Subject: Mapping robot for occupied buildings

We survey the insides of occupied buildings and build our own field equipment. We now need a small wheeled robot that drives through offices and corridors, maps them, and shows the people it meets by a simple moving face whether it is content, stuck or cross. We expect to build 40 a year.

It carries two things we already own. The laser scanner is 155 mm wide, 156 deep and 185 high, weighs 4.5 kg, takes 17.5 W at 24 V, and has four M6 threads in its back, 110 mm apart across and 95 up. It needs a clear half circle ahead. It does not see glass, so the robot needs a second sense that does, ahead and to both sides. The laptop is 302 x 282 x 36 mm, weighs 3 kg and commands the robot over a serial line. The deck must take 5 kg including the laptop, and other instruments on four M4 threads on a 100 mm square.

Ready to run with its laptop, the robot may weigh 25 kg and be 560 mm wide, 600 long and 650 high, for narrow doors and low benches. It should reach 0.5 m/s, climb a 1:12 ramp fully loaded, and run 1.5 hours on a charge. Crews change the battery without tools. Floors are dry and indoors. For gravel yards we want to be able to add more driven wheels later, without opening the body.

Anyone must be able to stop the drive from above, whatever the software does; that control must stand a 100 N blow. People will touch the face, so a 30 N push on the head must do no harm.

Scanner and laptop aside, we want to stay under 2,500 euros per robot. We have a general workshop, and regular suppliers for castings, plastics, rubber, machining, sheet metal, welding, electronics and finishes.

---

**What the buildings ask of it**

1. *Load cases.* I estimate 20.6 kg with the laptop. The other 2 kg of deck load make 22.6 kg, or 222 N. On a 1:12 ramp the slope takes 18.4 N and rolling, at 3 %, about 6.7 N. On 142 mm tyres that is 25.1 N x 0.071 m / 2 = 0.89 N m per side. The other cases are 100 N on the stop button and 30 N on the head.

**Turning on carpet, with gravel to come**

2. *Two driven wheels and a castor.* Four driven wheels would suit the yards, but they must skid to turn. At a grip of 0.8 and a wheelbase of 210 mm, the drag is 0.8 x 222 N x 0.105 m = 19 N m. Over a 392 mm track that asks 3.4 N m of each side, more than twice what a modest gearmotor gives steadily. So two wheels drive at the front and a 50 mm castor trails.

3. *Rear axles from the start.* Four equal axle units go in, and a toothed belt ties each rear axle to the front one. A standard 520 mm belt on 20-tooth pulleys of 5 mm pitch sets the 210 mm wheelbase. Wheels can then be bolted on from outside.

4. *One gearmotor a side.* Four motors would double the cost of motors and bridges. Each 12 V, 65:1 unit is rated at 1.5 N m, with 4 N m at stall, against the 0.89 N m needed. At 85 rpm the tyre runs 0.63 m/s unloaded. The Oldham coupling is rated at 3 N m, 6 N m peak, and takes up the offset between two bent sheets.

5. *Body width.* From the middle outwards come the motor with encoder (73 mm), bracket (3), coupling (28), pulley (20), nut plate (3) and wall (2). With 1 mm free at the middle and two gaps of 1 mm that is 132 mm, half the tub's width.

6. *Bearings inside the wheel.* The tyres are 110 mm wide, for gravel, so the wheel's middle lies 64 mm outside the tub. A flanged 6061 housing reaches into the rim and puts the outer bearing 23 mm from that middle. With 111 N on a wheel, the 9.6 mm grooves of the C45 axle see 111 x 23 / 87 mm³ = 29 MPa; sliding sideways at a grip of 0.8 adds 72 MPa. Doubled by the notch, that is about 200 MPa, against roughly 340 MPa yield.

**A clear half circle, and glass**

7. *Scanner on the nose, between two C-shaped cheeks.* Posts at the front corners would shade the beam. The 8 mm cheeks are open to the front, and their spines begin 31 mm behind the mirror's axis. A 3 mm back plate joins them and takes the scanner's four M6 screws.

8. *Ultrasonic ranging round the scanner's head.* Sound returns from glass. In the tub's sides the transducers would be hemmed in by the tyres, front and later rear, so they sit in a console above the scan, at 0, 15, 30, 60 and 90 degrees to each side. Without the pair at 60 degrees, the sector between about 45 and 75 would be barely covered. That pair makes the console 289 mm wide, so the antennas stand further out, 30 mm clear of its lid. The scanner's head stands inside the console, which saves height. One ranging module is switched among nine transducers, which is cheaper than nine modules. Nylon clips insulate the 400 V lugs.

9. *Laptop over the tail.* Above the console it would take the face's place. On the tail it sits on a 2 mm deck, held by two hook-and-loop tapes. With the laptop off, four M4 nuts on a 100 mm square take other instruments.

**A face that people touch**

10. *Four hobby servos with slip clutches.* Two turn the brows by 35 degrees each way. The brows are balanced about their shafts, so 0.11 N m has little more than friction to overcome. Two servos of 0.3 N m swing the mouth's corners by 28 degrees; at the end of the 42 mm lever that gives 7 N to bend a soft silicone loop. A screen would show more, but it adds a pane of glass where people push.

11. *Two 4 mm neck legs, and a skid under the nose.* The 30 N push, 15 N on each leg, bends the leg's weakest section with 29 MPa. The back plate, counted only as wide as the legs, sees at most 15 x 275 / 47 mm³ = 88 MPa; both yield at roughly 190 MPa. From behind, it tips the robot with 16 N m. Without the laptop the weight, by estimate 173 N at 75 mm behind the front axle, holds with only 13 N m. So a 4 mm bar reaches 150 mm ahead of that axle. The robot tilts 14 degrees onto it, and there 173 N x 0.18 m = 31 N m hold. At rest, the 60 N on its tip bend the bar with 36 MPa. If the push is kept up all the way, about 5.5 N m over 0.24 rad, the robot lands with 1.3 J, which loads bar and tub floor several times as hard: the bar alone would see about 420 N and 250 MPa, beyond its yield. A rubber pad under its tip must soften that, and is to be worked out. The bar lies 34 mm up, level with the castor arm, so it clears the sills and gravel that the arm clears; a 1:12 ramp rises only 12.5 mm under its tip.

**Power and stopping**

12. *A 12 V, 9 Ah lead battery in the tail.* It keeps weight on the castor and comes out through a hatch with two thumb screws. A converter of 30 W feeds the 17.5 W scanner. A 15 A fuse sits on the battery's plus blade; both motors stalled take the robot to 12 A.

13. *Stop beside the keyboard.* A latching button opens the motor relay and clears a latch that shorts both motors, without any software. Only a separate button sets the latch again. Under 100 N the 3 mm bracket sees 100 x 44.5 mm / 82 mm³ = 54 MPa at its foot, against roughly 190 MPa yield. With the castor swung to the right, the button lies 109 mm outside the line from left wheel to castor, which tips with 11 N m. The weight, centred by estimate 95 mm behind the front axle, holds with about 22 N m.

14. *Leads.* The laptop's command lead stays below the beam until it is behind the mirror, then is tied to the left cheek. The leads of sonar, face, radio and scanner supply pass behind the scanner and through two grommets in the top plate. The 400 V leads have a plug of their own.

**Making 40 a year**

15. *Sheet and bar, and a single mould.* Moulded covers would need dies that 40 robots cannot pay for. The tub in 2 mm aluminium weighs about 0.8 kg; in steel it would be 2.4 kg.

- Body, deck, console, back plate, battery tray, motor and stop brackets, skid, neck legs, hub caps and face plate: 5052-H32, laser-cut and bent, which asks for inside radii of about the sheet's thickness. Most are powder coated; the neck legs and hub caps are anodised.
- Cheeks: laser-cut 6061 plate, tapped in their edges.
- Housings, hubs, rims and spacers: turned 6061. Bearing bores are cut in one chucking.
- Axles: turned C45 with ground seats.
- Castor arm, antenna brackets and nut plates: laser-cut steel, zinc plated.
- Eyes, brows, levers, stalks and tooth bar: acetal in its final colour, turned or milled.
- Transducer clips: nylon powder printing.
- Lips: pressed silicone, the one piece with a mould, because it needs a round, soft section.
- Three circuit boards: FR4, etched and populated. Battery pads: laser-cut foam.
- Bought: gearmotors, couplings, belts, pulleys, bearings, model-truck tyres, castor, battery, converter, radio, antennas, servos, transducers, ranging module, switches and fasteners.

**Assembly and service**

- Press the nuts into the sheets and rivet the tail to the tub.
- Build four axle units and bolt them in; add pulleys, belts and couplings.
- Lower the motors on their brackets into the coupling discs, then close the nose.
- Fit skid, castor, controller, converter and battery tray.
- Build cheeks and scanner on the top plate, set it on, and plug in the leads through the opening behind it.
- Add service cover, battery, console, face, deck, stop bracket, laptop and antennas; wheels last.
- For service, four screws free the nose, which gives access to motors, couplings and belts. The controller's rear row of plugs lies under the rear cover, below the deck.

**Check against the brief**

- Width: met, 502 of 560 mm, over the tyres. Length: met, 558 of 600 mm. Height: met, 556 of 650 mm with the brows tilted.
- Mass, 25 kg: met by estimate at 20.6 kg; to be weighed.
- Scanner's half circle: met, as the spines begin 31 mm behind the mirror's axis and the mirror takes 16. Scanner supply: met, 30 W for 17.5. Serial line: met, by the laptop's command lead.
- Glass: met straight ahead and square to both sides, not shown near 45 and 75 degrees. Each transducer hears about 15 degrees to either side, so the pair at 60 degrees covers 45 to 75 and only just meets its neighbours' beams; those seams are to be tested on a glass door, and a deaf one needs another transducer.
- Face: content, stuck and cross each have their own pose of brows and mouth; whether people read them is to be tested.
- Deck, 5 kg: met. Across the 242 mm between posts, 49 N gives 24 MPa; at the deck's rear edge it puts 84 N on the rear posts and bends the sheet there with about 55 MPa, of roughly 190. M4 square: there, but the laptop covers it, so other instruments can only take the laptop's place; missed for both at once, though the robot runs only with its laptop. A shelf must lift the laptop clear of them; its height depends on the instruments, and the leads and stop button beside the laptop must be worked out with it.
- Speed: 0.63 m/s unloaded; 0.5 m/s loaded to be tested.
- Ramp: motors and couplings suffice by calculation, 0.89 of 1.5 N m; the drive hubs' grip on the axles is to be tested.
- Run time: 6 of the 9 Ah at 3.3 A gives 1.8 hours, but only 1.5, with no margin, if the brakes bring it to 4 A; brakes that draw less once released, or a larger battery, must restore some. To be tested.
- Battery change without tools: met, with thumb screws, pull strap and push-on leads.
- Adding driven wheels: missed as equipped. The axles are ready, but the stop bracket's ledge is 137 mm up and a rear tyre reaches 142 mm. The stop button and the one that sets its latch must move up onto the left cheek, to be worked out there for 100 N, and the side leads and the scanner's plug at the laptop above the tyres; the castor must come off. Turning on the spot on gravel would also overload the motors. Do the yards need that? Then motors and couplings must be rated above 3.4 N m.
- Stop independent of software: met on the level, through a single relay; if that welds, only the latch stops the motors, and whether it then suffices must be worked out. The button is only 223 mm above the floor, on the left; its new place on the cheek must bring it higher.
- 100 N blow: bracket strong enough; the switch itself and the tub's wall behind the bracket are to be tested.
- 30 N on the head: legs and back plate strong enough; face plate, eye stalks, servo gears and clutches are to be tested. On a mouth lever 30 N makes 30 x 0.042 = 1.3 N m against 0.3, so all four servos have a clutch that slips before the gears break. A push from behind tips with 16 N m against about 19 N m of weight; without the laptop the skid catches the robot by calculation at rest; its landing on the skid, with the bar and the tub's floor above it, and its drop back onto the castor are to be tested once the pad is on.
- Cost: not costed; all but scanner and laptop must be priced against the 2,500 euros before release. Two motors, one ranging module, hobby servos, model tyres and folded sheet serve it.

There is no brake but the shorted motors, so the stopped robot creeps on a slope. A spring-applied brake on each rear axle, fed through the motor relay, must hold at least 18.4 N x 0.071 m / 2 = 0.65 N m; 1.5 hours' running leaves 0.7 A for both. Their room is still to be worked out, as only 24 mm lie between pulley and battery strap.

For dry floors indoors there is no suspension, and no seal but those of the bearings; whether the yards need either is to be asked of the buyer.

The brakes, the skid's pad, the new places of both buttons, side leads and scanner's plug, and the laptop's shelf are not in the model that follows yet. They hold up its release, and so does the buyer's answer on the yards: stronger motors can't go in later without opening the body.

design.py (build123d, millimetres) builds the pieces and their assembly, and ends with product, the parts list, where each made piece names the folder of its shop programs. Part 1 of 3:

FILE: design.py
"""It faces -y; its left is +x."""

from copy import deepcopy
from math import cos, radians, sin, sqrt, tan

from build123d import *


SIDES = (1, -1)  # left, right
CLEAR = {2: 2.4, 3: 3.6, 4: 4.8, 5: 5.5, 6: 6.6}  # ISO 273 clearance holes; coarse for M3 and M4, which join bent pieces
SETTING = 0.8  # how far a screw in a slot can be set each way
CLINCH_HOLE = {3: 4.2, 4: 5.4}
RIVET_HOLE = 3.1
SHEET, THIN, PLATE, HEAVY = 2, 1.5, 3, 4  # sheet thicknesses
BEND_R = {THIN: 1.5, SHEET: 2, PLATE: 4, HEAVY: 5}  # inside radii
BEND = SHEET + BEND_R[SHEET]  # what a square bend takes of each leg
LEAD_IN, EDGE = 0.5, 1  # chamfers
GRIP = 0.04  # what a plug is larger than its socket
TAP_DRILL = {3: 2.5, 4: 3.3, 5: 4.2}

# Tub, nose and tail
TUB_HALF, TUB_BOTTOM, TUB_TOP = 132, 38, 143
TUB_FRONT, TUB_REAR = -96, 258
RAMP_START, NOSE_BOTTOM = -32, 50
WALL_X, FLOOR_Z = TUB_HALF - SHEET, TUB_BOTTOM + SHEET
FLANGE = 19
TUB_TABS = [(-74, -50), (48, 236)]
TAB_X = 121
NOSE_SCREWS, RIVETS = ([(y, z) for z in (66, 128)] for y in (TUB_FRONT + 13, TUB_REAR - 12))
HATCH_HALF, HATCH_SILL, HATCH_LAP = 77.5, 69, 17

# Switches in the tub's left side, and the stop button beside the keyboard
PANEL_Z, MAIN_SWITCH_Y, CHARGE_SOCKET_Y, STOP_LEAD_Y = 114, 100, 135, 160
ROCKER_OPENING, SMALL_GROMMET_HOLE = (30, 22), 12
STOP_X, STOP_Z, STOP_Y, BUTTON_Y = 178, 205, 223, 192
STOP_BRACKET_Y, STOP_FOOT, STOP_RISER, STOP_REACH = (176, 240), (103, 140), 154, 196
STOP_SCREWS = [(sum(STOP_BRACKET_Y) / 2 + s * 20, 120) for s in SIDES]

# Top plate, deck and laptop
TOP_Z = TUB_TOP + PLATE
BOW, EAR_X, EAR_Y = 28, 160, (70, 150)
TOP_SCREWS = [(s * TAB_X, y) for s in SIDES for y in (-62, 60)]
DECK_POSTS = [(s * TAB_X, y) for s in SIDES for y in (128, 226)]
GROMMETS, GROMMET_HOLE = [(s * 70, 87) for s in SIDES], 22
SEAM_Y, SEAM_GAP = 104, 0.5  # between the top plate and the service cover
HOST_SOCKET = (122.5, -28)
DSUB_CUTOUT, DSUB_SHELL, DSUB_SCREWS = (13, 22.2), (10.7, 19.3), 25  # DE-9 to IEC 60807-3: opening for mounting from the front, rear shell, screw spacing
DECK_POST, DECK_HALF, DECK_Y = 15, 148, (108, 296)
DECK_Z = TOP_Z + DECK_POST + SHEET
PAYLOAD_Y, PAYLOAD_PITCH = 172, 100
PAYLOAD_NUTS = [(s * PAYLOAD_PITCH / 2, PAYLOAD_Y + t * PAYLOAD_PITCH / 2) for s in SIDES for t in SIDES]
TAPE, TAPE_X, TAPE_LENGTH = 3, 80, 160
LAPTOP_HALF, LAPTOP_Y, LAPTOP_THICK = 151, (106, 388), 36
LAPTOP_Z = DECK_Z + TAPE
LAPTOP_PORTS, PORT_TONGUE = [(150, 18), (200, 13)], ((0, 6), (-8, 8), (-4, 4))
SCREEN_HEIGHT, SCREEN_THICK, SCREEN_LEAN = 243, 16, 3
HINGE_Y, HINGE_Z, HINGE_X, HINGE_PIN = LAPTOP_Y[0] + 10, LAPTOP_THICK + SCREEN_THICK / 2, (95, 125), 6
RADIO_SIZE, RADIO_Y = (120, 80, 13), 175
RADIO_SCREWS = [(s * 50, RADIO_Y + t * 30) for s in SIDES for t in SIDES]

# Battery, converter and controller
BATTERY, BATTERY_EDGE = (151, 95, 65), 3  # 12 V 9 Ah block, lying on its side
PAD_THICK, PAD_GAP, PAD_SIZE, PAD_OFFSET = 6, 4, (120, 12), 23  # the foam is squeezed by a third
BATTERY_FRONT, TRAY_Z, TRAY_HALF, TRAY_REAR = TUB_REAR - PAD_GAP - BATTERY[1], 70, HATCH_HALF + 1, 236
BATTERY_MIDDLE, LINER, LINER_WIDTH = TRAY_Z + BATTERY[2] / 2, 2, 30
BATTERY_TABS, TAB_OFFSET, BLADE = (10, 55), -60, (6.3, 8, 0.8)  # minus and plus, F2 blades
BOOT_LENGTH, FUSE_BODY = 16, (28, 24, 14)
WEBBING, WEBBING_THICK, PULL_LOOP, HATCH_WINDOW = 25, 1, (36, 36), (44, 29)
HATCH_SCREWS = [(s * (HATCH_HALF + HATCH_LAP / 2), BATTERY_MIDDLE) for s in SIDES]
TRAY_FOOT = 15.5  # passes the ends of the rear axles
RAMP_HALF, RAMP_LENGTH, RAMP_ANGLE = 60, 14, 10  # the tray's rear edge, bent down to below the sill
TRAY_SCREWS = [(s * 88, y) for s in SIDES for y in (174, 224)]
STRAP_Y, STRAP_WIDTH = 200, 40
STRAP_SCREWS = [(STRAP_Y + s * 11, 56) for s in SIDES]
HOLDER_EYE, LOOP_HOLDER, PLATE_HOLDER = 9, (30, 240), (95, 30)  # cable holders on the left cheek and under the top plate
CONVERTER_SIZE, CONVERTER_Y = (64, 50, 22), 186
CONVERTER_SCREWS = [(0, CONVERTER_Y + s * 16) for s in SIDES]
BOARD_THICK, BOARD_EDGE, BOARD_CORNER = 1.6, 4, 2
CONTROLLER_SIZE, CONTROLLER_Y, CONTROLLER_STANDOFF, PORT_ROW = (170, 100), 83, 10, 43
CONTROLLER_MOUNTS = [(s * (CONTROLLER_SIZE[0] / 2 - BOARD_EDGE), t * (CONTROLLER_SIZE[1] / 2 - BOARD_EDGE)) for s in (1, 0, -1) for t in SIDES]
REAR_PORTS = {"sonar": -63, "radio": -44, "converter": -31, "battery": -14, "programming": 11, "stop": 26, "motors": 37, "host": 51, "face": 66}  # under the service cover
FRONT_PORTS = {"left motor": 45, "right motor": -45, "left encoder": 16, "right encoder": -16}
CONTROLLER_PORTS = {name: (x, s * PORT_ROW) for s, row in zip(SIDES, (REAR_PORTS, FRONT_PORTS)) for name, x in row.items()}

# Axle units: z runs outward along the axle from the tub's side
AXLE_Z, WHEELBASE = 71, 210
BEARING_BORE, BEARING_OD, BEARING_WIDTH, INNER_RING = 10, 26, 8, 15.1  # 6000-2RS
HOUSING_D, HOUSING_LENGTH, HOUSING_LIP, LIP_BORE, HOUSING_BORE = 40, 48, 3, 22, 26.01  # the bore is 26 H7: the outer rings slide in
HOUSING_FLANGE, FLANGE_THICK, FLANGE_CORNER = 56, 6, 7
SPIGOT_D, SPIGOT_LENGTH, SPIGOT_HOLE = 34, 1.8, 34.3
HOUSING_SCREWS = [(s * 21, t * 21) for s in SIDES for t in SIDES]
NUT_PLATE = 54
BEARING_AT = (-SPIGOT_LENGTH, HOUSING_LENGTH - HOUSING_LIP - BEARING_WIDTH)
AXLE_ENDS, AXLE_D, SEAT_D, COLLAR_D, AXLE_FLAT = (-35, 63), 9.97, 10.004, 13, 4.2  # the seats are 10 k5
COLLAR = (BEARING_AT[0] + BEARING_WIDTH, BEARING_AT[1])
SEATS = [(z - 0.5, z + BEARING_WIDTH) if k == 0 else (z, z + BEARING_WIDTH) for k, z in enumerate(BEARING_AT)]
AXLE_FLATS = [(AXLE_ENDS[0], -18), (51, AXLE_ENDS[1])]
AXLE_TAP, AXLE_DRILL, RELIEF_D, RELIEF_WIDTH = 14, 19, 9.6, 1
RELIEFS = [(COLLAR[0] - RELIEF_WIDTH, COLLAR[0]), (COLLAR[1], COLLAR[1] + RELIEF_WIDTH)]
HUB_START = HOUSING_LENGTH - HOUSING_LIP
HUB_D, HUB_NOSE_D, HUB_NOSE, HUB_LENGTH, HUB_BORE_DEPTH = 32, 14, 4, 21, 19
HEX, HEX_LENGTH, HEX_BLANK, HUB_SCREW_AT = 11.9, 5.5, 14, 12  # 12 mm wheel hexagon
PULLEY_AT, PULLEY_TEETH, PULLEY_OD, PULLEY_HUB, PULLEY_LENGTH = -26, 20, 30.7, 7.5, 20  # HTD 5M
BELT_WIDTH, BELT_BACK, BELT_PITCH = 9, 1.8, 5
COUPLING_D, COUPLING_HUB, COUPLING_DISC, TONGUE, TONGUE_PLAY = 25, 9, 10, (8, 4), 0.05  # Oldham coupling
COUPLING_AT = PULLEY_AT - 2 * COUPLING_HUB - COUPLING_DISC
CLAMP_OFFSET, CLAMP_SEAT, CLAMP_SLIT = 8.2, 3, 1
SET_SCREW = 6

# Gearmotors
MOTOR_X, GEARHEAD, MOTOR_CAN, ENCODER = 74, (37, 23), (36, 39), (30, 11)
MOTOR_SHAFT, MOTOR_SHAFT_LENGTH, MOTOR_FLAT, MOTOR_PILOT, MOTOR_PCD = 6, 15.5, 2.5, 12, 31
MOTOR_SCREWS = [(s * MOTOR_PCD / 2 * sin(radians(30)), t * MOTOR_PCD / 2 * cos(radians(30))) for s in SIDES for t in SIDES]
BRACKET_WIDTH, BRACKET_FOOT, BRACKET_TOP = 60, 35, 94
BRACKET_SCREWS = [(x, s * 22) for x in (43, 58) for s in SIDES]
MOTOR_SCREW_HOLE, COUNTERSINK = 3.4, 6.8  # for ISO 10642 M3

# Wheels: z runs outward from the tyre's middle
TYRE_D, TYRE_WIDTH, TRACK = 142, 110, 392
TYRE_CAMBER, TYRE_SHOULDER, TYRE_WALL, BEAD_WIDTH = 4, 11, 2, 2.5
LUGS, LUG_HEIGHT, LUG_WIDTH, LUG_SWEEP, LUG_DRAFT = 22, 3, 4, 31, 32
RIM_SEAT, RIM_FLANGE, RIM_BORE, RIM_WIDTH, RIM_LIP = 73, 80, 66, 100, 2.5
WHEEL_AT = TRACK / 2 - TUB_HALF
WEB_AT, WEB_THICK, HEX_HOLE = HUB_START + HUB_LENGTH - WHEEL_AT, 6, 12
SPACER_D, SPACER_LENGTH = 20, 38
TYRE_CROWN, TYRE_HALF, BEAD_Z = TYRE_D / 2 - LUG_HEIGHT, TYRE_WIDTH / 2, RIM_WIDTH / 2 - RIM_LIP
CAP_AT, CAP_D = WEB_AT + WEB_THICK + SPACER_LENGTH, 65
FOAM_D, FOAM_BORE, FOAM_WIDTH = 130, 71, 90  # the foam is stretched onto the rim

# Castor
CASTOR_Y, CASTOR_TRAIL, CASTOR_WHEEL, CASTOR_WIDTH, CASTOR_HEIGHT = 330, 25, 50, 24, 62
CASTOR_SCREWS = [(s * 22, CASTOR_Y + t * 14) for s in SIDES for t in SIDES]
ARM_WIDTH, ARM_FRONT, ARM_RISER = 60, 139, 264
ARM_SCREWS = [(s * 18, y) for y in (ARM_FRONT + 9, TUB_REAR - 12) for s in SIDES]

# Skid under the nose
SKID_HALF, SKID_FRONT, SKID_REAR, SKID_LIP = 36, -150, 30, 10
SKID_SCREWS = [(s * 20, t * 20) for s in SIDES for t in SIDES]

# Scanner, cheeks and back plate
SCANNER_WIDTH, SCANNER_DEPTH, SCANNER_HEIGHT, SCANNER_Y = 155, 156, 185, -15
SCANNER_FOOT, SCANNER_BROW, SCANNER_SHOULDER, WINDOW_R = 12, 105, 18, (57, 74)
BACK_Y = SCANNER_Y + SCANNER_DEPTH - SCANNER_WIDTH / 2
SCANNER_SCREWS = [(s * 55, z) for s in SIDES for z in (175, 270)]
CHEEK_X, CHEEK_THICK, CHEEK_FRONT, CHEEK_SPINE, CHEEK_ARMS, CHEEK_R = 110, 8, -90, (16, 44), (20, 17), 20
CHEEK_FOOT_SCREWS, CHEEK_TAP, CHEEK_DRILL = (-81, -30, 28), 11, 14
SPINE_Y, SPINE_SCREWS = 35, (170, 186, 305)
BACK_TOP, BACK_TOP_HALF, BACK_FLANGE_FRONT = 376, 96, 24
CABLE_NOTCH, NOTCH_X = (12, 40), 86
FACE_GROMMET = (-13, 354)
SERVO_BOARD_SIZE, SERVO_BOARD_Z, SERVO_BOARD_STANDOFF = (70, 40), 305, 10
SERVO_PORTS = {"left mouth": (-18, 13), "left brow": (-6, 13), "right brow": (6, 13), "right mouth": (18, 13), "controller": (-16, -11)}

# Antennas
ANTENNA_X, ANTENNA_Z, ANTENNA_D, ANTENNA_LENGTH, ANTENNA_BRACKET = 184, 201, 19, 304, 28

# Sonar console
CONSOLE_TOP, CONSOLE_POST, CONSOLE_NOSE, CONSOLE_REAR = 340, 60, -170, 14
FACET, FACET_TURNS = 51, (15, 30, 60)
CONSOLE_Z = CONSOLE_TOP - CONSOLE_POST - THIN
CHEEK_ARM_Z = CONSOLE_Z - SHEET
SONAR_Z, SONAR_HOLE, SONAR_RIM, SONAR_DEPTH, SIDE_SONAR_Y = 316, 38, 43, 7, -61  # Polaroid 600 transducer
CONSOLE_POSTS = [(s * CHEEK_X, y) for s in SIDES for y in (-38, 4)]
CLIP_FOOT, CLIP_WIDTH, CLIP_SCREW, SONAR_LUG = 26, 14, 19, (4, 15)
CLIP_RING, CLIP_THICK, CLIP_SOLE, CLIP_RIB, INSERT = (26, 37), 3, 7, 3, (4, 4)
WELL_HALF, WELL_FRONT, SHELF_Y, SHELF_TOP = 80, -95, (-58, 12), 335
SONAR_BOARD_SIZE, SONAR_BOARD_Z, SONAR_STANDOFF = (70, 50), 310, 8
RANGER_SIZE, RANGER_Z = (56, 45), 307  # Polaroid 6500 module
SONAR_PORTS, SONAR_PITCH = {"transducers": (-26.7, 0), "link": (21.5, 0), "ranger": (30.5, 0)}, 3
PLUG_PEGS = [(SONAR_PORTS["transducers"][0] - 3.66, s * 11.35) for s in SIDES]  # of a Micro-Fit 3.0 socket with 20 pins
LID_SOCKET = (-94, -36)

# Neck and face: on the face, x runs across, y up its slope and z out of it
NECK_LEAN, NECK_WIDTH, NECK_X, NECK_TAB = 17, 38, 32, 28
NECK_HOLES = (353, 369, 386)
FACE_BEND = PLATE + BEND_R[PLATE]
FACE_Y, FACE_Z, FACE_LEAN, FACE_HALF, FACE_HEIGHT = 11, 407, 23, 65, 79
CHIN_REAR, HEAD_REAR = 58, 68
CHIN_SCREWS = [(NECK_X + s * 11, 46) for s in SIDES]
MOUTH_X, MOUTH_Y, MOUTH_WIDTH, MOUTH_SWING = 42, 27, 188, 28
LIP_D, LIP_GAP, LIP_Z, LIP_PEGS = 10, 2.8, 26, 16
PEG_D, BARB_D, BARB_LENGTH = 4, 5.4, 3.5
LEVER_Z, LEVER_THICK, LEVER_HUB, LEVER_ARM, FIN_START, FIN_THICK, FIN_HEIGHT = 15, 6, 21, 10, 8, 3, 8
FIN_END = MOUTH_WIDTH / 2 - LIP_D - MOUTH_X
HORN_SCREWS, HORN_BOSS, HEAD_ROOM = [(0, s * 7) for s in SIDES], 6, 4.3
BAR_WIDTH, BAR_Y, BAR_THICK, BAR_POST, BAR_SCREWS = 58, (15, 37), 7, 9, (22, 31)
BAR_FRONT, BAR_PILOT, BAR_PILOT_DEPTH = LEVER_Z + LEVER_THICK, 2.3, 12
SERVO_SIZE, SERVO_AXIS, SERVO_SINK = (40, 20, 38), 10, 27  # standard servo, holes 48 x 10
SERVO_SCREWS = [(SERVO_AXIS + s * 24, t * 5) for s in SIDES for t in SIDES]
EYE_X, EYE_Y, EYE_D, EYE_DEPTH, EYE_CHAMFER, EYE_RECESS = 44, 96, 42, 12, 2, 32.2
IRIS_D, IRIS_THICK, IRIS_SINK, IRIS_LAND, PUPIL_D, PUPIL_SINK = 32, 6, 4, 16, 10, 4
STALK_THICK, STALK_SCREWS, STALK_PILOT = 10, [(34, 66), (49, 57)], 1.7
STALK_OUTLINE = [(28, 50), (58, 50), (61, 80), (69, 135), (29, 135), (31, 80)]
BROW_Y, BROW_LENGTH, BROW_WIDTH, BROW_THICK, BROW_SWING = 130, 58, 11, 6.5, 35
MICRO_SIZE, MICRO_AXIS, MICRO_SINK, MICRO_SCREWS = (22.5, 12, 24), 5.25, 16, 28  # 9 g servo
STALK_PILOTS = [(EYE_X + MICRO_AXIS + s * MICRO_SCREWS / 2, BROW_Y) for s in SIDES]
HORN_ARM, HORN_WIDTH, HORN_Z, HORN_THICK = 10, 7, 12.5, 2


def level(z):
    """A plane with x and y, facing up."""
    return Plane.XY.offset(z)


def across(y):
    """A plane with x and z, facing forward."""
    return Plane.XZ.offset(-y)


def along(x):
    """A plane with y and z, facing left."""
    return Plane.YZ.offset(x)


def seat(point, axis, x_dir=None):
    """The place at a point whose z is the given axis."""
    return Plane(origin=point, x_dir=x_dir, z_dir=axis).location


def mirrored(points):
    """A left half, and its right half running back."""
    return [*points, *[(-x, y) for x, y in reversed(points)]]


def corners(size, edge=BOARD_EDGE):
    return [(s * (size[0] / 2 - edge), t * (size[1] / 2 - edge)) for s in SIDES for t in SIDES]


def outline(points):
    """A polygon; a third number rounds its corner."""
    with BuildSketch() as shape:
        with BuildLine():
            Polyline(*[p[:2] for p in points], close=True)
        make_face()
        for x, y, radius in (p for p in points if len(p) == 3):
            fillet(shape.vertices().sort_by_distance((x, y, 0))[0], radius)
    face = shape.face()
    return face if face.normal_at().Z > 0 else -face


def bent(points, thick):
    """The section of a bent sheet: one face runs through the points, and the metal lies to their left."""
    ways = [(Vector(b) - Vector(a)).normalized() for a, b in zip(points, points[1:])]
    near, far = [], []
    for point, before, after in zip(points, ways[:1] + ways, ways + ways[-1:]):
        other = Vector(point) + Vector(0, 0, 1).cross(before + after) * (thick / (1 + before.dot(after)))
        turn = before.cross(after).Z
        inside, outside = BEND_R[thick], BEND_R[thick] + thick
        radii = [(), ()] if abs(turn) < 1e-6 else [(outside,), (inside,)] if turn > 0 else [(inside,), (outside,)]
        near.append((*point, *radii[0]))
        far.append((other.X, other.Y, *radii[1]))
    return outline(near + far[::-1])


def block(x, y, z, mode=Mode.ADD):
    """A box between three pairs of limits."""
    with Locations((sum(x) / 2, sum(y) / 2, sum(z) / 2)):
        Box(abs(x[1] - x[0]), abs(y[1] - y[0]), abs(z[1] - z[0]), mode=mode)


def rod(d, z, at=((0, 0),), mode=Mode.ADD):
    """Upright cylinders between two heights."""
    with Locations(*[(x, y, sum(z) / 2) for x, y in at]):
        Cylinder(d / 2, abs(z[1] - z[0]), mode=mode)


def holes(plane, points, d, depth):
    """Holes that go into the plane."""
    with Locations(*[plane.location * Pos(x, y, -depth / 2) for x, y in points]):
        Cylinder(d / 2, depth, mode=Mode.SUBTRACT)


def slots(plane, points, d, depth, angle):
    """Holes that are drawn out both ways, so that their screws can be set."""
    with BuildSketch(plane) as shape:
        with Locations(*points):
            SlotCenterToCenter(2 * SETTING, d, rotation=angle)
    extrude(shape.sketch, -depth, mode=Mode.SUBTRACT)


def turned(profile, mode=Mode.ADD):
    """Revolves (radius, z) corners about z."""
    revolve(Plane.XZ * outline(profile), Axis.Z, mode=mode)


def dsub_opening(z, at, thick):
    """Panel opening of a DE-9 socket that lies along y, with the slots for its screws."""
    with BuildSketch(level(z)) as shape:
        with Locations(at):
            RectangleRounded(*DSUB_CUTOUT, 2)
            SlotCenterToCenter(DSUB_SCREWS, 3.1, rotation=90)
    extrude(shape.sketch, -thick, mode=Mode.SUBTRACT)


UP, DOWN, FORWARD, BACK = (0, 0, 1), (0, 0, -1), (0, -1, 0), (0, 1, 0)
AXLES = [seat((s * TUB_HALF, y, AXLE_Z), (s, 0, 0), UP) for y in (0, WHEELBASE) for s in SIDES]
WHEELS = [axle * Pos(0, 0, WHEEL_AT) for axle in AXLES[:2]]
MOTORS = [seat((s * MOTOR_X, 0, AXLE_Z), (s, 0, 0), UP) for s in SIDES]
MOTOR_HUBS = [axle * Pos(0, 0, COUPLING_AT) for axle in AXLES[:2]]
AXLE_HUBS = [axle * Pos(0, 0, PULLEY_AT) * Rot(180, 0, 0) * Rot(0, 0, 90) for axle in AXLES[:2]]
BATTERY_PLACE = Pos(0, BATTERY_FRONT, TRAY_Z)
HALF_TURNS = [Rot(0, 0, 0), Rot(0, 0, 180)]
FACE = Pos(0, FACE_Y, FACE_Z) * Rot(90 - FACE_LEAN, 0, 0)
FACE_NORMAL = (0, -cos(radians(FACE_LEAN)), sin(radians(FACE_LEAN)))
MOUTH_SERVOS = [FACE * Pos(s * MOUTH_X, MOUTH_Y) * turn for s, turn in zip(SIDES, HALF_TURNS[::-1])]
LEVERS = [servo * Pos(0, 0, LEVER_Z) * Rot(0, 0, 180) for servo in MOUTH_SERVOS]
BROW_SERVOS = [FACE * Pos(s * EYE_X, BROW_Y, STALK_THICK) * turn for s, turn in zip(SIDES, HALF_TURNS)]
EYES = [FACE * Pos(s * EYE_X, EYE_Y, STALK_THICK) for s in SIDES]
SHELF_MIDDLE = sum(SHELF_Y) / 2
CONTROLLER = Pos(0, CONTROLLER_Y, TUB_BOTTOM + CONTROLLER_STANDOFF)
SONAR_BOARD = seat((WELL_HALF + SONAR_STANDOFF, SHELF_MIDDLE, SONAR_BOARD_Z), (1, 0, 0), BACK)
RANGER = seat((-WELL_HALF - SONAR_STANDOFF, SHELF_MIDDLE, RANGER_Z), (-1, 0, 0), FORWARD)
SERVO_BOARD = seat((0, BACK_Y + SERVO_BOARD_STANDOFF, SERVO_BOARD_Z), BACK, (-1, 0, 0))
SOCKETS = [Pos(*HOST_SOCKET, TOP_Z), Pos(*LID_SOCKET, CONSOLE_TOP + SHEET)]

# The console's plan from the nose round to its left side, and the inside of each transducer's hole
FACET_CORNERS = [(FACET / 2, CONSOLE_NOSE)]
for turn in FACET_TURNS:
    FACET_CORNERS.append((FACET_CORNERS[-1][0] + FACET * cos(radians(turn)), FACET_CORNERS[-1][1] + FACET * sin(radians(turn))))
CONSOLE_HALF = FACET_CORNERS[-1][0]
LEFT_SONARS = [((a[0] + b[0]) / 2, (a[1] + b[1]) / 2, turn) for a, b, turn in zip(FACET_CORNERS, FACET_CORNERS[1:], FACET_TURNS)] + [(CONSOLE_HALF, SIDE_SONAR_Y, 90)]
SONAR_SPOTS = [*LEFT_SONARS[::-1], (0, CONSOLE_NOSE, 0), *[(-x, y, -turn) for x, y, turn in LEFT_SONARS]]
SONARS = [Pos(x, y, SONAR_Z) * Rot(0, 0, turn) * Rot(90, 0, 0) * Pos(0, 0, -THIN) for x, y, turn in SONAR_SPOTS]
CLIP_SCREWS = [tuple((sonar * Pos(0, 0, -CLIP_SCREW)).position)[:2] for sonar in SONARS]
NECK_TOP = FACE_Z - HEAVY - BEND_R[HEAVY] - 2
NECK_SPOTS = [(NECK_X + (NECK_TOP - z) * tan(radians(NECK_LEAN)), z) for z in NECK_HOLES]
NECK_SCREWS = [(s * x, z) for s in SIDES for x, z in NECK_SPOTS[:2]]
BRACKET_HOLES = [(s * x, y) for s in SIDES for x, y in BRACKET_SCREWS]
MOUTH_SERVO_SCREWS = [(s * (MOUTH_X - x), MOUTH_Y + y) for s in SIDES for x, y in SERVO_SCREWS]


# ---- Base ----

def make_tub():
    """Floor and both sides in one channel, with tabs for the top plate; the left side takes the switches."""
    with BuildPart() as tub:
        extrude(across(TUB_REAR) * bent(mirrored([(TUB_HALF, TUB_TOP), (TUB_HALF, TUB_BOTTOM)])[::-1], SHEET), TUB_REAR - RAMP_START)
        side = outline([(RAMP_START, TUB_BOTTOM + BEND + 1), (RAMP_START, TUB_TOP), (TUB_FRONT, TUB_TOP), (TUB_FRONT, NOSE_BOTTOM, 3)])
        for s in SIDES:
            extrude(along(s * WALL_X) * side, s * SHEET)
            tab = [(s * TUB_HALF, TUB_TOP - 2 * BEND), (s * TUB_HALF, TUB_TOP), (s * (TUB_HALF - FLANGE), TUB_TOP)][::s]
            for front, rear in TUB_TABS:
                block((s * WALL_X, s * TUB_HALF), (front - SHEET, rear + SHEET), (TUB_TOP - BEND - 1, TUB_TOP), Mode.SUBTRACT)
                extrude(across(rear) * bent(tab, SHEET), rear - front)
        wall = along(TUB_HALF)
        holes(wall, [(y, AXLE_Z) for y in (0, WHEELBASE)], SPIGOT_HOLE, 2 * TUB_HALF)
        holes(wall, [(y + a, AXLE_Z + b) for y in (0, WHEELBASE) for a, b in HOUSING_SCREWS], CLEAR[4], 2 * TUB_HALF)
        holes(wall, RIVETS, RIVET_HOLE, 2 * TUB_HALF)
        holes(wall, NOSE_SCREWS, CLEAR[3], 2 * TUB_HALF)
        holes(wall, STOP_SCREWS, CLINCH_HOLE[4], SHEET)
        holes(wall, [(STOP_LEAD_Y, PANEL_Z)], SMALL_GROMMET_HOLE, SHEET)
        holes(wall, [(CHARGE_SOCKET_Y, PANEL_Z)], 8.2, SHEET)
        with BuildSketch(wall):
            with Locations((MAIN_SWITCH_Y, PANEL_Z)):
                Rectangle(*ROCKER_OPENING)
        extrude(amount=-SHEET, mode=Mode.SUBTRACT)
        holes(level(TUB_TOP), TOP_SCREWS + DECK_POSTS, CLINCH_HOLE[4], SHEET)
        floor = level(FLOOR_Z)
        holes(floor, BRACKET_HOLES + TRAY_SCREWS + CONVERTER_SCREWS + ARM_SCREWS[2:], CLEAR[4], SHEET)
        holes(floor, ARM_SCREWS[:2] + SKID_SCREWS, CLINCH_HOLE[4], SHEET)
        holes(floor, [(x, CONTROLLER_Y + y) for x, y in CONTROLLER_MOUNTS], CLINCH_HOLE[3], SHEET)
    return tub.part


def make_nose():
    """Flat front with the ramp under it and a flange on each side; it is unscrewed to reach motors, couplings and belts."""
    with BuildPart() as nose:
        extrude(along(0) * bent([(TUB_FRONT, TUB_TOP), (TUB_FRONT, NOSE_BOTTOM), (RAMP_START - 0.7, TUB_BOTTOM)], SHEET), WALL_X - BEND - 0.5, both=True)
        plan = mirrored([(WALL_X, TUB_FRONT + FLANGE), (WALL_X, TUB_FRONT)])[::-1]
        extrude(level(TUB_TOP) * bent(plan, SHEET), NOSE_BOTTOM + BEND + 1 - TUB_TOP)
        holes(along(WALL_X), NOSE_SCREWS, CLINCH_HOLE[3], 2 * WALL_X)
    return nose.part


def make_tail():
    """Rear wall with the battery opening."""
    with BuildPart() as tail:
        extrude(along(0) * bent([(TUB_REAR - FLANGE, FLOOR_Z), (TUB_REAR, FLOOR_Z), (TUB_REAR, TUB_TOP)], SHEET), WALL_X - BEND - 0.5, both=True)
        plan = mirrored([(WALL_X, TUB_REAR - FLANGE), (WALL_X, TUB_REAR)])
        extrude(level(TUB_TOP) * bent(plan, SHEET), FLOOR_Z + BEND + 1 - TUB_TOP)
        wall = across(TUB_REAR - SHEET)
        extrude(wall * outline([(-HATCH_HALF, HATCH_SILL, 1), (HATCH_HALF, HATCH_SILL, 1), (HATCH_HALF, TUB_TOP), (-HATCH_HALF, TUB_TOP)]), -SHEET, mode=Mode.SUBTRACT)
        holes(wall, HATCH_SCREWS, CLINCH_HOLE[4], SHEET)
        holes(along(WALL_X), RIVETS, RIVET_HOLE, 2 * WALL_X)
        holes(level(FLOOR_Z + SHEET), ARM_SCREWS[2:], CLINCH_HOLE[4], SHEET)
    return tail.part


def make_battery_hatch():
    """Covers the battery opening; its window passes the pull loop and vents the battery."""
    with BuildPart() as hatch:
        with BuildSketch(across(TUB_REAR)):
            with Locations((0, (HATCH_SILL + TUB_TOP - 2) / 2)):
                RectangleRounded(2 * (HATCH_HALF + HATCH_LAP), TUB_TOP - HATCH_SILL + 1, 4)
            with Locations((0, BATTERY_MIDDLE)):
                RectangleRounded(*HATCH_WINDOW, 2, mode=Mode.SUBTRACT)
        extrude(amount=-SHEET)
        holes(across(TUB_REAR), HATCH_SCREWS, CLEAR[4], SHEET)
    return hatch.part


def make_battery_tray():
    """A bridge that lifts the battery over the converter, with a stop at its front and a ramp from the sill."""
    with BuildPart() as tray:
        section = mirrored([(TRAY_HALF + TRAY_FOOT, FLOOR_Z + SHEET), (TRAY_HALF, FLOOR_Z + SHEET), (TRAY_HALF, TRAY_Z)])
        front = BATTERY_FRONT + BEND
        extrude(across(TRAY_REAR) * bent(section, SHEET), TRAY_REAR - front)
        stop = [(BATTERY_FRONT - SHEET, TRAY_Z + 14), (BATTERY_FRONT - SHEET, TRAY_Z - SHEET), (front + BEND, TRAY_Z - SHEET)]
        extrude(along(0) * bent(stop, SHEET), 40, both=True)
        crest, slope = TRAY_REAR + BEND, radians(RAMP_ANGLE)
        ramp = [(crest + RAMP_LENGTH * cos(slope), TRAY_Z - RAMP_LENGTH * sin(slope)), (crest, TRAY_Z), (TRAY_REAR - BEND, TRAY_Z)]
        extrude(along(0) * bent(ramp, SHEET), RAMP_HALF, both=True)
        holes(level(FLOOR_Z + SHEET), TRAY_SCREWS, CLINCH_HOLE[4], SHEET)
        holes(along(TRAY_HALF), STRAP_SCREWS, CLINCH_HOLE[3], 2 * TRAY_HALF)
    return tray.part


def make_battery_strap():
    """A hoop through which the battery slides."""
    with BuildPart() as strap:
        half, top = TRAY_HALF + SHEET, TRAY_Z + BATTERY[2] + LINER + SHEET
        extrude(across(STRAP_Y) * bent(mirrored([(half, STRAP_SCREWS[0][1] - 6), (half, top)]), SHEET), STRAP_WIDTH / 2, both=True)
        holes(along(half), STRAP_SCREWS, CLEAR[3], 2 * half)
    return strap.part


def make_battery_pad():
    """Soft polyurethane foam (25 kPa as squeezed) on the hatch; two press the battery against its stop with 70 N."""
    with BuildPart() as pad:
        with BuildSketch():
            RectangleRounded(*PAD_SIZE, 4)
        extrude(amount=PAD_THICK)
    return pad.part


def top_plan():
    """The lid of the tub, bowed over the nose, with an ear behind each tyre."""
    side = [(TUB_HALF, TUB_FRONT), (TUB_HALF, EAR_Y[0] - 12, 12), (EAR_X, EAR_Y[0] + 12, 20), (EAR_X, EAR_Y[1] - 12, 20), (TUB_HALF, EAR_Y[1] + 12, 12), (TUB_HALF, TUB_REAR, 4)]
    with BuildSketch(level(TUB_TOP)) as plan:
        with BuildLine():
            ThreePointArc((-TUB_HALF, TUB_FRONT), (0, TUB_FRONT - BOW), (TUB_HALF, TUB_FRONT))
            Line((TUB_HALF, TUB_FRONT), (-TUB_HALF, TUB_FRONT))
        make_face()
        add(outline(side + [(-p[0], *p[1:]) for p in side[::-1]]))
    return plan.sketch


def make_top_plate():
    """The front of the lid, which carries scanner, console and face."""
    with BuildPart() as plate:
        extrude(top_plan(), PLATE)
        split(bisect_by=across(SEAM_Y), keep=Keep.TOP)
        top = level(TOP_Z)
        holes(top, TOP_SCREWS + [(s * CHEEK_X, y) for s in SIDES for y in CHEEK_FOOT_SCREWS], CLEAR[4], PLATE)
        holes(top, GROMMETS, GROMMET_HOLE, PLATE)
        dsub_opening(TOP_Z, HOST_SOCKET, PLATE)
    return plate.part


def make_service_cover():
    """The rear of the lid, held by the deck's posts; under it lie the controller's plugs and the fuse."""
    with BuildPart() as cover:
        extrude(top_plan(), PLATE)
        split(bisect_by=across(SEAM_Y + SEAM_GAP), keep=Keep.BOTTOM)
        holes(level(TOP_Z), DECK_POSTS, CLEAR[4], PLATE)
        holes(level(TOP_Z), RADIO_SCREWS, CLEAR[3], PLATE)
    return cover.part


def make_stop_bracket():
    """Rises from the tub's side past the deck, and holds the stop button clear above the keyboard."""
    with BuildPart() as bracket:
        (front, rear), (foot, knee) = STOP_BRACKET_Y, STOP_FOOT
        section = [(STOP_REACH, STOP_Z), (STOP_RISER, STOP_Z), (STOP_RISER, knee), (TUB_HALF, knee), (TUB_HALF, foot)]
        extrude(across(rear) * bent(section, PLATE), rear - front)
        fillet(bracket.edges().filter_by(Axis.Z).group_by(Axis.X)[-1], 10)
        holes(level(STOP_Z), [(STOP_X, STOP_Y)], 16.2, PLATE)
        holes(level(STOP_Z), [(STOP_X, BUTTON_Y)], 12.2, PLATE)
        holes(along(TUB_HALF + PLATE), STOP_SCREWS, CLEAR[4], PLATE)
    return bracket.part


def make_deck():
    """Shelf for the laptop or another payload, stiffened by a skirt on each side."""
    with BuildPart() as deck:
        skirt = TOP_Z + 1
        extrude(across(DECK_Y[1]) * bent(mirrored([(DECK_HALF, skirt), (DECK_HALF, DECK_Z)]), SHEET), DECK_Y[1] - DECK_Y[0])
        slope = outline([(TUB_REAR - 4, skirt), (DECK_Y[1], skirt), (DECK_Y[1], DECK_Z - BEND - 1)])
        extrude(along(0) * slope, DECK_HALF, both=True, mode=Mode.SUBTRACT)
        holes(level(DECK_Z), DECK_POSTS, CLEAR[4], SHEET)
        holes(level(DECK_Z), PAYLOAD_NUTS, CLINCH_HOLE[4], SHEET)
    return deck.part


def make_castor_arm():
    """A joggled steel bar from under the floor to the castor; the heads of the converter's screws lie in its two large holes."""
    with BuildPart() as arm:
        section = [(ARM_FRONT, TUB_BOTTOM - HEAVY), (ARM_RISER + HEAVY, TUB_BOTTOM - HEAVY), (ARM_RISER + HEAVY, CASTOR_HEIGHT), (CASTOR_Y + 24, CASTOR_HEIGHT)]
        extrude(along(0) * bent(section, HEAVY), ARM_WIDTH / 2, both=True)
        ends = arm.edges().filter_by(Axis.Z).group_by(Axis.Y)
        fillet(ends[0] + ends[-1], 6)
        holes(level(TUB_BOTTOM), ARM_SCREWS, CLEAR[4], HEAVY)
        holes(level(TUB_BOTTOM), CONVERTER_SCREWS, 10, HEAVY)
        holes(level(CASTOR_HEIGHT + HEAVY), CASTOR_SCREWS, 4, HEAVY)
    return arm.part


def make_skid():
    """A bar under the nose, level with the castor arm, that catches the robot when it is pushed forward; its tip is turned up."""
    with BuildPart() as skid:
        low = TUB_BOTTOM - HEAVY
        section = [(SKID_FRONT - SKID_LIP, low + SKID_LIP), (SKID_FRONT, low), (SKID_REAR, low)]
        extrude(along(0) * bent(section, HEAVY), SKID_HALF, both=True)
        fillet(skid.edges().filter_by(Axis((0, 0, 0), (0, 1, 1))), 8)
        holes(level(TUB_BOTTOM), SKID_SCREWS, CLEAR[4], HEAVY)
    return skid.part


# ---- Drive ----

def make_motor_bracket():
    """An angle that carries a gearmotor by its pilot and face; the screws lie flush behind the coupling."""
    with BuildPart() as bracket:
        face = along(MOTOR_X + PLATE)
        extrude(across(0) * bent([(BRACKET_FOOT, FLOOR_Z), (MOTOR_X + PLATE, FLOOR_Z), (MOTOR_X + PLATE, BRACKET_TOP)], PLATE), BRACKET_WIDTH / 2, both=True)
        fillet(bracket.edges().filter_by(Axis.X).group_by(Axis.Z)[-1], 12)
        holes(face, [(0, AXLE_Z)], MOTOR_PILOT + 0.3, PLATE)
        holes(level(FLOOR_Z + PLATE), BRACKET_SCREWS, CLINCH_HOLE[4], PLATE)
        with Locations(*[face.location * Pos(y, AXLE_Z + z) for z, y in MOTOR_SCREWS]):
            CounterSinkHole(MOTOR_SCREW_HOLE / 2, COUNTERSINK / 2, PLATE, 90)
    return bracket.part


def make_bearing_housing():
    """Flanged barrel with one bore for both bearings; its spigot centres it in the tub's side."""
    with BuildPart() as housing:
        with BuildSketch():
            RectangleRounded(HOUSING_FLANGE, HOUSING_FLANGE, FLANGE_CORNER)
        extrude(amount=FLANGE_THICK)
        spigot, barrel, lip = SPIGOT_D / 2, HOUSING_D / 2, HOUSING_LENGTH - HOUSING_LIP
        turned([(0, -SPIGOT_LENGTH), (spigot - LEAD_IN, -SPIGOT_LENGTH), (spigot, LEAD_IN - SPIGOT_LENGTH), (spigot, 0), (barrel, 0),
                (barrel, HOUSING_LENGTH - EDGE), (barrel - EDGE, HOUSING_LENGTH), (0, HOUSING_LENGTH)])
        bore = HOUSING_BORE / 2
        turned([(0, -SPIGOT_LENGTH), (bore + LEAD_IN, -SPIGOT_LENGTH), (bore, LEAD_IN - SPIGOT_LENGTH), (bore, lip), (LIP_BORE / 2, lip),
                (LIP_BORE / 2, HOUSING_LENGTH), (0, HOUSING_LENGTH)], Mode.SUBTRACT)
        holes(level(FLANGE_THICK), HOUSING_SCREWS, CLEAR[4], FLANGE_THICK)
    return housing.part


def make_nut_plate():
    """Takes the housing's screws inside the tub, and shuts the bearings in."""
    with BuildPart() as plate:
        with BuildSketch():
            RectangleRounded(NUT_PLATE, NUT_PLATE, FLANGE_CORNER - 1)
            Circle(LIP_BORE / 2, mode=Mode.SUBTRACT)
        extrude(amount=PLATE)
        holes(level(PLATE), HOUSING_SCREWS, 4, PLATE)
    return plate.part


def make_axle():
    """A collar between two bearing seats, a flat at each end and a thread for the wheel screw."""
    with BuildPart() as axle:
        (inner, outer), r = AXLE_ENDS, AXLE_D / 2
        turned([(0, inner), (r - LEAD_IN, inner), (r, inner + LEAD_IN), (r, outer - LEAD_IN), (r - LEAD_IN, outer), (0, outer)])
        for span in SEATS:
            rod(SEAT_D, span)
        rod(COLLAR_D, COLLAR)
        for low, high in RELIEFS:
            turned([(RELIEF_D / 2, low), (COLLAR_D / 2, low), (COLLAR_D / 2, high), (RELIEF_D / 2, high)], Mode.SUBTRACT)
        for span in AXLE_FLATS:
            block((AXLE_FLAT, r + 1), (-r, r), span, Mode.SUBTRACT)
        rod(5, (outer - AXLE_TAP, outer), mode=Mode.SUBTRACT)
        rod(TAP_DRILL[5], (outer - AXLE_DRILL, outer), mode=Mode.SUBTRACT)
    return axle.part


def make_drive_hub():
    """Bright hub on the axle's end; its nose bears on the inner ring, its hexagon drives the rim."""
    with BuildPart() as hub:
        r, bore = HUB_D / 2, BEARING_BORE / 2
        with BuildSketch(level(HUB_LENGTH)):
            RegularPolygon(HEX / 2, 6, major_radius=False)
        extrude(amount=HEX_LENGTH)
        end = HUB_LENGTH + HEX_LENGTH
        turned([(0, HUB_LENGTH), (0, end), (HEX_BLANK / 2 - EDGE, end), (HEX_BLANK / 2, end - EDGE), (HEX_BLANK / 2, HUB_LENGTH)], Mode.INTERSECT)
        turned([(bore, LEAD_IN), (bore + LEAD_IN, 0), (HUB_NOSE_D / 2, 0), (HUB_NOSE_D / 2, HUB_NOSE), (r - EDGE, HUB_NOSE), (r, HUB_NOSE + EDGE), (r, HUB_LENGTH - EDGE),
                (r - EDGE, HUB_LENGTH), (0, HUB_LENGTH), (0, HUB_BORE_DEPTH), (bore, HUB_BORE_DEPTH)])
        rod(CLEAR[5], (0, end), mode=Mode.SUBTRACT)
        holes(along(r), [(0, HUB_SCREW_AT)], 4, r)
    return hub.part


def make_rim():
    """A drum with a lip for each bead, and a web with the hexagon; the bearing housing reaches into it."""
    with BuildPart() as rim:
        half, bore, bed, lip = RIM_WIDTH / 2, RIM_BORE / 2, RIM_SEAT / 2, RIM_FLANGE / 2
        edge = [(bore, half - LEAD_IN), (bore + LEAD_IN, half), (lip - LEAD_IN, half), (lip, half - LEAD_IN), (lip, half - RIM_LIP), (bed, half - RIM_LIP)]
        turned([(0, WEB_AT), (0, WEB_AT + WEB_THICK), (bore, WEB_AT + WEB_THICK), *edge, *[(r, -z) for r, z in edge[::-1]], (bore, WEB_AT)])
        with BuildSketch(level(WEB_AT)):
            RegularPolygon(HEX_HOLE / 2, 6, major_radius=False)
        extrude(amount=WEB_THICK, mode=Mode.SUBTRACT)
    return rim.part


def make_wheel_spacer():
    """Carries the wheel screw's force from the hub cap to the rim's web."""
    with BuildPart() as spacer:
        r, bore = SPACER_D / 2, CLEAR[5] / 2
        turned([(bore, 0), (r - LEAD_IN, 0), (r, LEAD_IN), (r, SPACER_LENGTH - LEAD_IN), (r - LEAD_IN, SPACER_LENGTH), (bore, SPACER_LENGTH)])
    return spacer.part


def make_hub_cap():
    with BuildPart() as cap:
        with BuildSketch():
            Circle(CAP_D / 2)
            Circle(CLEAR[5] / 2, mode=Mode.SUBTRACT)
            with PolarLocations(19, 5):
                Circle(2.5, mode=Mode.SUBTRACT)
        extrude(amount=SHEET)
    return cap.part


# ---- Scanner mount and sonar console ----

def make_cheek():
    """A C beside the scanner, open to the front so that the beam sweeps a half circle; x is across its thickness."""
    with BuildPart() as cheek:
        low, high = TOP_Z + CHEEK_ARMS[0], CHEEK_ARM_Z - CHEEK_ARMS[1]
        front, rear = CHEEK_SPINE
        shape = outline([(CHEEK_FRONT, TOP_Z), (rear, TOP_Z), (rear, CONSOLE_TOP), (front, CONSOLE_TOP), (front, CHEEK_ARM_Z, 1), (CHEEK_FRONT, CHEEK_ARM_Z),
                         (CHEEK_FRONT, high, 2), (front, high, CHEEK_R), (front, low, CHEEK_R), (CHEEK_FRONT, low, 2)])
        extrude(along(0) * shape, CHEEK_THICK / 2, both=True)
        holes(along(CHEEK_THICK / 2), [(SPINE_Y, z) for z in SPINE_SCREWS], CLEAR[4], CHEEK_THICK)
        feet, tops = [(0, y) for y in CHEEK_FOOT_SCREWS], [(0, y) for _, y in CONSOLE_POSTS[:2]]
        rod(4, (TOP_Z, TOP_Z + CHEEK_TAP), feet, Mode.SUBTRACT)
        rod(TAP_DRILL[4], (TOP_Z, TOP_Z + CHEEK_DRILL), feet, Mode.SUBTRACT)
        holes(level(CHEEK_ARM_Z), tops, 4, CHEEK_TAP)
        holes(level(CHEEK_ARM_Z), tops, TAP_DRILL[4], CHEEK_DRILL)
    return cheek.part


def make_back_plate():
    """A channel between the cheeks that carries the scanner, the neck and the servo board."""
    with BuildPart() as plate:
        half = CHEEK_X - CHEEK_THICK / 2
        plan = mirrored([(half, BACK_FLANGE_FRONT), (half, BACK_Y + PLATE)])
        extrude(level(TOP_Z) * bent(plan, PLATE), CONSOLE_TOP - 2 - TOP_Z)
        wall = across(BACK_Y)
        extrude(wall * outline([(-BACK_TOP_HALF, SONAR_Z), (BACK_TOP_HALF, SONAR_Z), (BACK_TOP_HALF, BACK_TOP, 6), (-BACK_TOP_HALF, BACK_TOP, 6)]), -PLATE)
        with BuildSketch(wall):
            with Locations(*[(s * NOTCH_X, TOP_Z) for s in SIDES]):
                SlotOverall(2 * CABLE_NOTCH[1], CABLE_NOTCH[0], rotation=90)
        extrude(amount=-PLATE, mode=Mode.SUBTRACT)
        holes(wall, SCANNER_SCREWS, CLEAR[6], PLATE)
        holes(wall, NECK_SCREWS + [(x, SERVO_BOARD_Z + z) for x, z in corners(SERVO_BOARD_SIZE)], CLINCH_HOLE[3], PLATE)
        holes(wall, [FACE_GROMMET], SMALL_GROMMET_HOLE, PLATE)
        holes(along(half), [(SPINE_Y, z) for z in SPINE_SCREWS], CLINCH_HOLE[4], 2 * half)
    return plate.part


def make_antenna_bracket():
    with BuildPart() as bracket:
        root = CHEEK_X + CHEEK_THICK / 2
        section = [(ANTENNA_X + ANTENNA_BRACKET / 2, ANTENNA_Z), (root, ANTENNA_Z), (root, SPINE_SCREWS[0] - 8)]
        extrude(across(0) * bent(section, PLATE), ANTENNA_BRACKET / 2, both=True)
        fillet(bracket.edges().filter_by(Axis.Z).group_by(Axis.X)[-1], 10)
        holes(level(ANTENNA_Z), [(ANTENNA_X, 0)], 10.3, PLATE)
        holes(along(root + PLATE), [(0, z) for z in SPINE_SCREWS[:2]], CLEAR[4], PLATE)
    return bracket.part


def console_plan(rear):
    """The faceted outline of the console, back to the given y."""
    side = [*[(x, y, THIN + BEND_R[THIN]) for x, y in FACET_CORNERS], (CONSOLE_HALF, rear, 3)]
    return outline(side + [(-x, y, r) for x, y, r in side[::-1]])


def make_console_floor():
    """Lies on the cheeks round the scanner's head; the metal from its well stands up as a shelf for each board."""
    with BuildPart() as floor:
        extrude(level(CHEEK_ARM_Z) * console_plan(CONSOLE_REAR), SHEET)
        edge = WELL_HALF + BEND + 1
        well = mirrored([(edge, CONSOLE_REAR), (edge, SHELF_Y[0] - 3), (edge + WELL_FRONT - SHELF_Y[0] + 3, WELL_FRONT)])
        extrude(level(CHEEK_ARM_Z) * outline(well), SHEET, mode=Mode.SUBTRACT)
        for s, size, z in ((1, SONAR_BOARD_SIZE, SONAR_BOARD_Z), (-1, RANGER_SIZE, RANGER_Z)):
            shelf = [(s * WELL_HALF, SHELF_TOP), (s * WELL_HALF, CHEEK_ARM_Z), (s * (edge + BEND), CHEEK_ARM_Z)][::s]
            extrude(across(SHELF_Y[1]) * bent(shelf, SHEET), SHELF_Y[1] - SHELF_Y[0])
            holes(along(s * (WELL_HALF + SHEET / 2) + SHEET / 2), [(SHELF_MIDDLE + a, z + b) for a, b in corners(size)], CLINCH_HOLE[3], SHEET)
        holes(level(CONSOLE_Z), CONSOLE_POSTS, CLEAR[4], SHEET)
        for screw, (_, _, turn) in zip(CLIP_SCREWS, SONAR_SPOTS):
            slots(level(CONSOLE_Z), [screw], CLEAR[3], SHEET, 90 + turn)
    return floor.part


def make_console_band():
    """One strip bent into nine facets, each with the hole for a transducer, and a foot on each side."""
    with BuildPart() as band:
        plan = mirrored([(CONSOLE_HALF, CONSOLE_REAR), *FACET_CORNERS[::-1]])[::-1]
        extrude(level(CONSOLE_Z) * bent(plan, THIN), CONSOLE_TOP - CONSOLE_Z)
        front, rise = CONSOLE_POSTS[0][1] - 8, THIN + BEND_R[THIN] + 1
        for s in SIDES:
            block((s * (CONSOLE_HALF - THIN), s * CONSOLE_HALF), (front - THIN, CONSOLE_REAR), (CONSOLE_Z, CONSOLE_Z + rise), Mode.SUBTRACT)
            foot = [(s * (CHEEK_X - 8), CONSOLE_Z), (s * CONSOLE_HALF, CONSOLE_Z), (s * CONSOLE_HALF, CONSOLE_Z + 2 * rise)][::s]
            extrude(across(CONSOLE_REAR) * bent(foot, THIN), CONSOLE_REAR - front)
        for sonar in SONARS:
            holes(Plane(sonar).offset(THIN), [(0, 0)], SONAR_HOLE, THIN)
        holes(level(CONSOLE_Z + THIN), CONSOLE_POSTS, CLEAR[4], THIN)
    return band.part


def make_console_lid():
    with BuildPart() as lid:
        extrude(level(CONSOLE_TOP) * console_plan(BACK_Y - HEAVY - 1), SHEET)
        holes(level(CONSOLE_TOP + SHEET), CONSOLE_POSTS, CLEAR[4], SHEET)
        dsub_opening(CONSOLE_TOP + SHEET, LID_SOCKET, SHEET)
    return lid.part


def make_transducer_clip():
    """A nylon ring on a foot, set against a transducer; it insulates and keys the 400 V contact lug in its notch; y is up and z points out of the console."""
    with BuildPart() as clip:
        base, back, (bore, outside) = CONSOLE_Z - SONAR_Z, -SONAR_DEPTH - CLIP_THICK, CLIP_RING
        section = outline([(-bore / 2, -SONAR_DEPTH), (base, -SONAR_DEPTH), (base, -CLIP_FOOT), (base + CLIP_SOLE, -CLIP_FOOT, 1), (base + CLIP_SOLE, back, 2), (-bore / 2, back)])
        extrude(along(0) * section, CLIP_WIDTH / 2, both=True)
        extrude(along(0) * outline([(base + CLIP_SOLE, back), (base + CLIP_SOLE, CLIP_RIB - CLIP_FOOT), (-bore / 2 - 1, back)]), CLIP_RIB / 2, both=True)
        rod(outside, (back, -SONAR_DEPTH))
        rod(bore, (back, -SONAR_DEPTH), mode=Mode.SUBTRACT)
        block((-SONAR_LUG[0] / 2 - 0.3, SONAR_LUG[0] / 2 + 0.3), (0, SONAR_LUG[1] + 0.5), (back, -SONAR_DEPTH), Mode.SUBTRACT)
        holes(across(base), [(0, -CLIP_SCREW)], INSERT[0], INSERT[1] + 1.5)
    return clip.part


# ---- Face ----

def make_left_neck_leg():
    """A leaning strip with a tab under the chin."""
    with BuildPart() as leg:
        half, foot = NECK_WIDTH / 2, CONSOLE_TOP + SHEET + 1
        section = [(BACK_Y, NECK_TOP), (BACK_Y, FACE_Z), (BACK_Y - NECK_TAB, FACE_Z)]
        extrude(along(NECK_X) * bent(section, HEAVY), half, both=True)
        spread = NECK_X + (NECK_TOP - foot) * tan(radians(NECK_LEAN))
        extrude(across(BACK_Y) * outline([(NECK_X - half, NECK_TOP), (spread - half, foot, 2), (spread + half, foot, 2), (NECK_X + half, NECK_TOP)]), HEAVY)
        holes(across(BACK_Y - HEAVY), NECK_SPOTS, CLEAR[3], HEAVY)
        holes(level(FACE_Z), CHIN_SCREWS, CLEAR[3], HEAVY)
    return leg.part


def make_right_neck_leg():
    with BuildPart() as leg:
        add(make_left_neck_leg())
        mirror(about=Plane.YZ, mode=Mode.REPLACE)
    return leg.part

def make_face_plate():
    """The leaning front of the head with a window for each mouth servo, its two sides, and the chin that stands on the neck."""
    lean = radians(FACE_LEAN)
    rearward, upward = Vector(sin(lean), -cos(lean)), Vector(cos(lean), sin(lean))
    chin = Plane(FACE.inverse() * Pos(0, 0, FACE_Z + PLATE))
    with BuildPart() as plate:
        tip = rearward * (CHIN_REAR - FACE_Y)
        extrude(along(0) * bent([(FACE_HEIGHT, 0), (0, 0), (tip.X, tip.Y)], PLATE), FACE_HALF - FACE_BEND - 0.5, both=True)
        start = 2 * FACE_BEND - 1
        depth = (HEAD_REAR - FACE_Y) / cos(lean)
        extrude(across(FACE_HEIGHT) * bent(mirrored([(FACE_HALF, -depth), (FACE_HALF, 0)]), PLATE), FACE_HEIGHT - start)
        root = Vector(start, -FACE_BEND - 1)
        corner = root + rearward * (HEAD_REAR - FACE_Y - root.dot(rearward))
        top = corner + upward * ((FACE_HEIGHT - corner.X) / upward.X)
        waste = outline([(root.X, root.Y), (corner.X, corner.Y, 4), (top.X, top.Y), (FACE_HEIGHT, -depth), (start, -depth)])
        for s in SIDES:
            extrude(along(s * FACE_HALF) * waste, -s * PLATE, mode=Mode.SUBTRACT)
        with BuildSketch():
            with Locations(*[(s * (MOUTH_X - SERVO_AXIS), MOUTH_Y) for s in SIDES]):
                Rectangle(SERVO_SIZE[0] + 0.6, SERVO_SIZE[1] + 0.6)
        extrude(amount=-PLATE, mode=Mode.SUBTRACT)
        holes(Plane.XY, MOUTH_SERVO_SCREWS, 3, PLATE)
        holes(Plane.XY, [(0, y) for y in BAR_SCREWS], CLEAR[3], PLATE)
        holes(Plane.XY, [(s * x, y) for s in SIDES for x, y in STALK_SCREWS], CLINCH_HOLE[3], PLATE)
        holes(chin, [(s * x, y) for s in SIDES for x, y in CHIN_SCREWS], CLINCH_HOLE[3], PLATE)
        with BuildSketch(chin):
            with Locations((0, CHIN_REAR)):
                RectangleRounded(24, 48, 6)  # way for the servo leads
        extrude(amount=-PLATE, mode=Mode.SUBTRACT)
    return plate.part


def make_eye_stalk():
    """Carries an eye, and the brow's servo in the notch at its top; turned over, it serves the other side."""
    with BuildPart() as stalk:
        extrude(outline([(x, y, 3) for x, y in STALK_OUTLINE]), STALK_THICK)
        with BuildSketch():
            with Locations((EYE_X + MICRO_AXIS, BROW_Y)):
                RectangleRounded(MICRO_SIZE[0] + 0.4, MICRO_SIZE[1] + 5, 3)
        extrude(amount=STALK_THICK, mode=Mode.SUBTRACT)
        front = level(STALK_THICK)
        holes(front, STALK_SCREWS, CLEAR[3], STALK_THICK)
        holes(front, [(EYE_X, EYE_Y)], 5, STALK_THICK)
        holes(front, STALK_PILOTS, STALK_PILOT, STALK_THICK)
    return stalk.part


def make_eye_cup():
    with BuildPart() as cup:
        r, recess, floor = EYE_D / 2, EYE_RECESS / 2, EYE_DEPTH - IRIS_SINK
        turned([(CLEAR[5] / 2, 0), (r, 0), (r, EYE_DEPTH - EYE_CHAMFER), (r - EYE_CHAMFER, EYE_DEPTH), (recess + LEAD_IN, EYE_DEPTH), (recess, EYE_DEPTH - LEAD_IN),
                (recess, floor), (CLEAR[5] / 2, floor)])
    return cup.part


def make_eye_white():
    """The white of the eye; the black head of its screw is the pupil."""
    with BuildPart() as white:
        r, pupil, floor = IRIS_D / 2, PUPIL_D / 2, IRIS_THICK - PUPIL_SINK
        turned([(CLEAR[5] / 2, 0), (r - LEAD_IN, 0), (r, LEAD_IN), (r, IRIS_SINK), (IRIS_LAND / 2, IRIS_THICK), (pupil, IRIS_THICK), (pupil, floor), (CLEAR[5] / 2, floor)])
    return white.part


def make_brow():
    """A bar with a pocket in its back that keys it to the servo's horn."""
    with BuildPart() as brow:
        with BuildSketch():
            SlotOverall(BROW_LENGTH, BROW_WIDTH)
        extrude(amount=BROW_THICK)
        with BuildSketch():
            with Locations((HORN_ARM / 2, 0)):
                SlotCenterToCenter(HORN_ARM, HORN_WIDTH + 0.3)
        extrude(amount=HORN_THICK, mode=Mode.SUBTRACT)
        holes(level(BROW_THICK), [(0, 0)], CLEAR[2], BROW_THICK)
    return brow.part
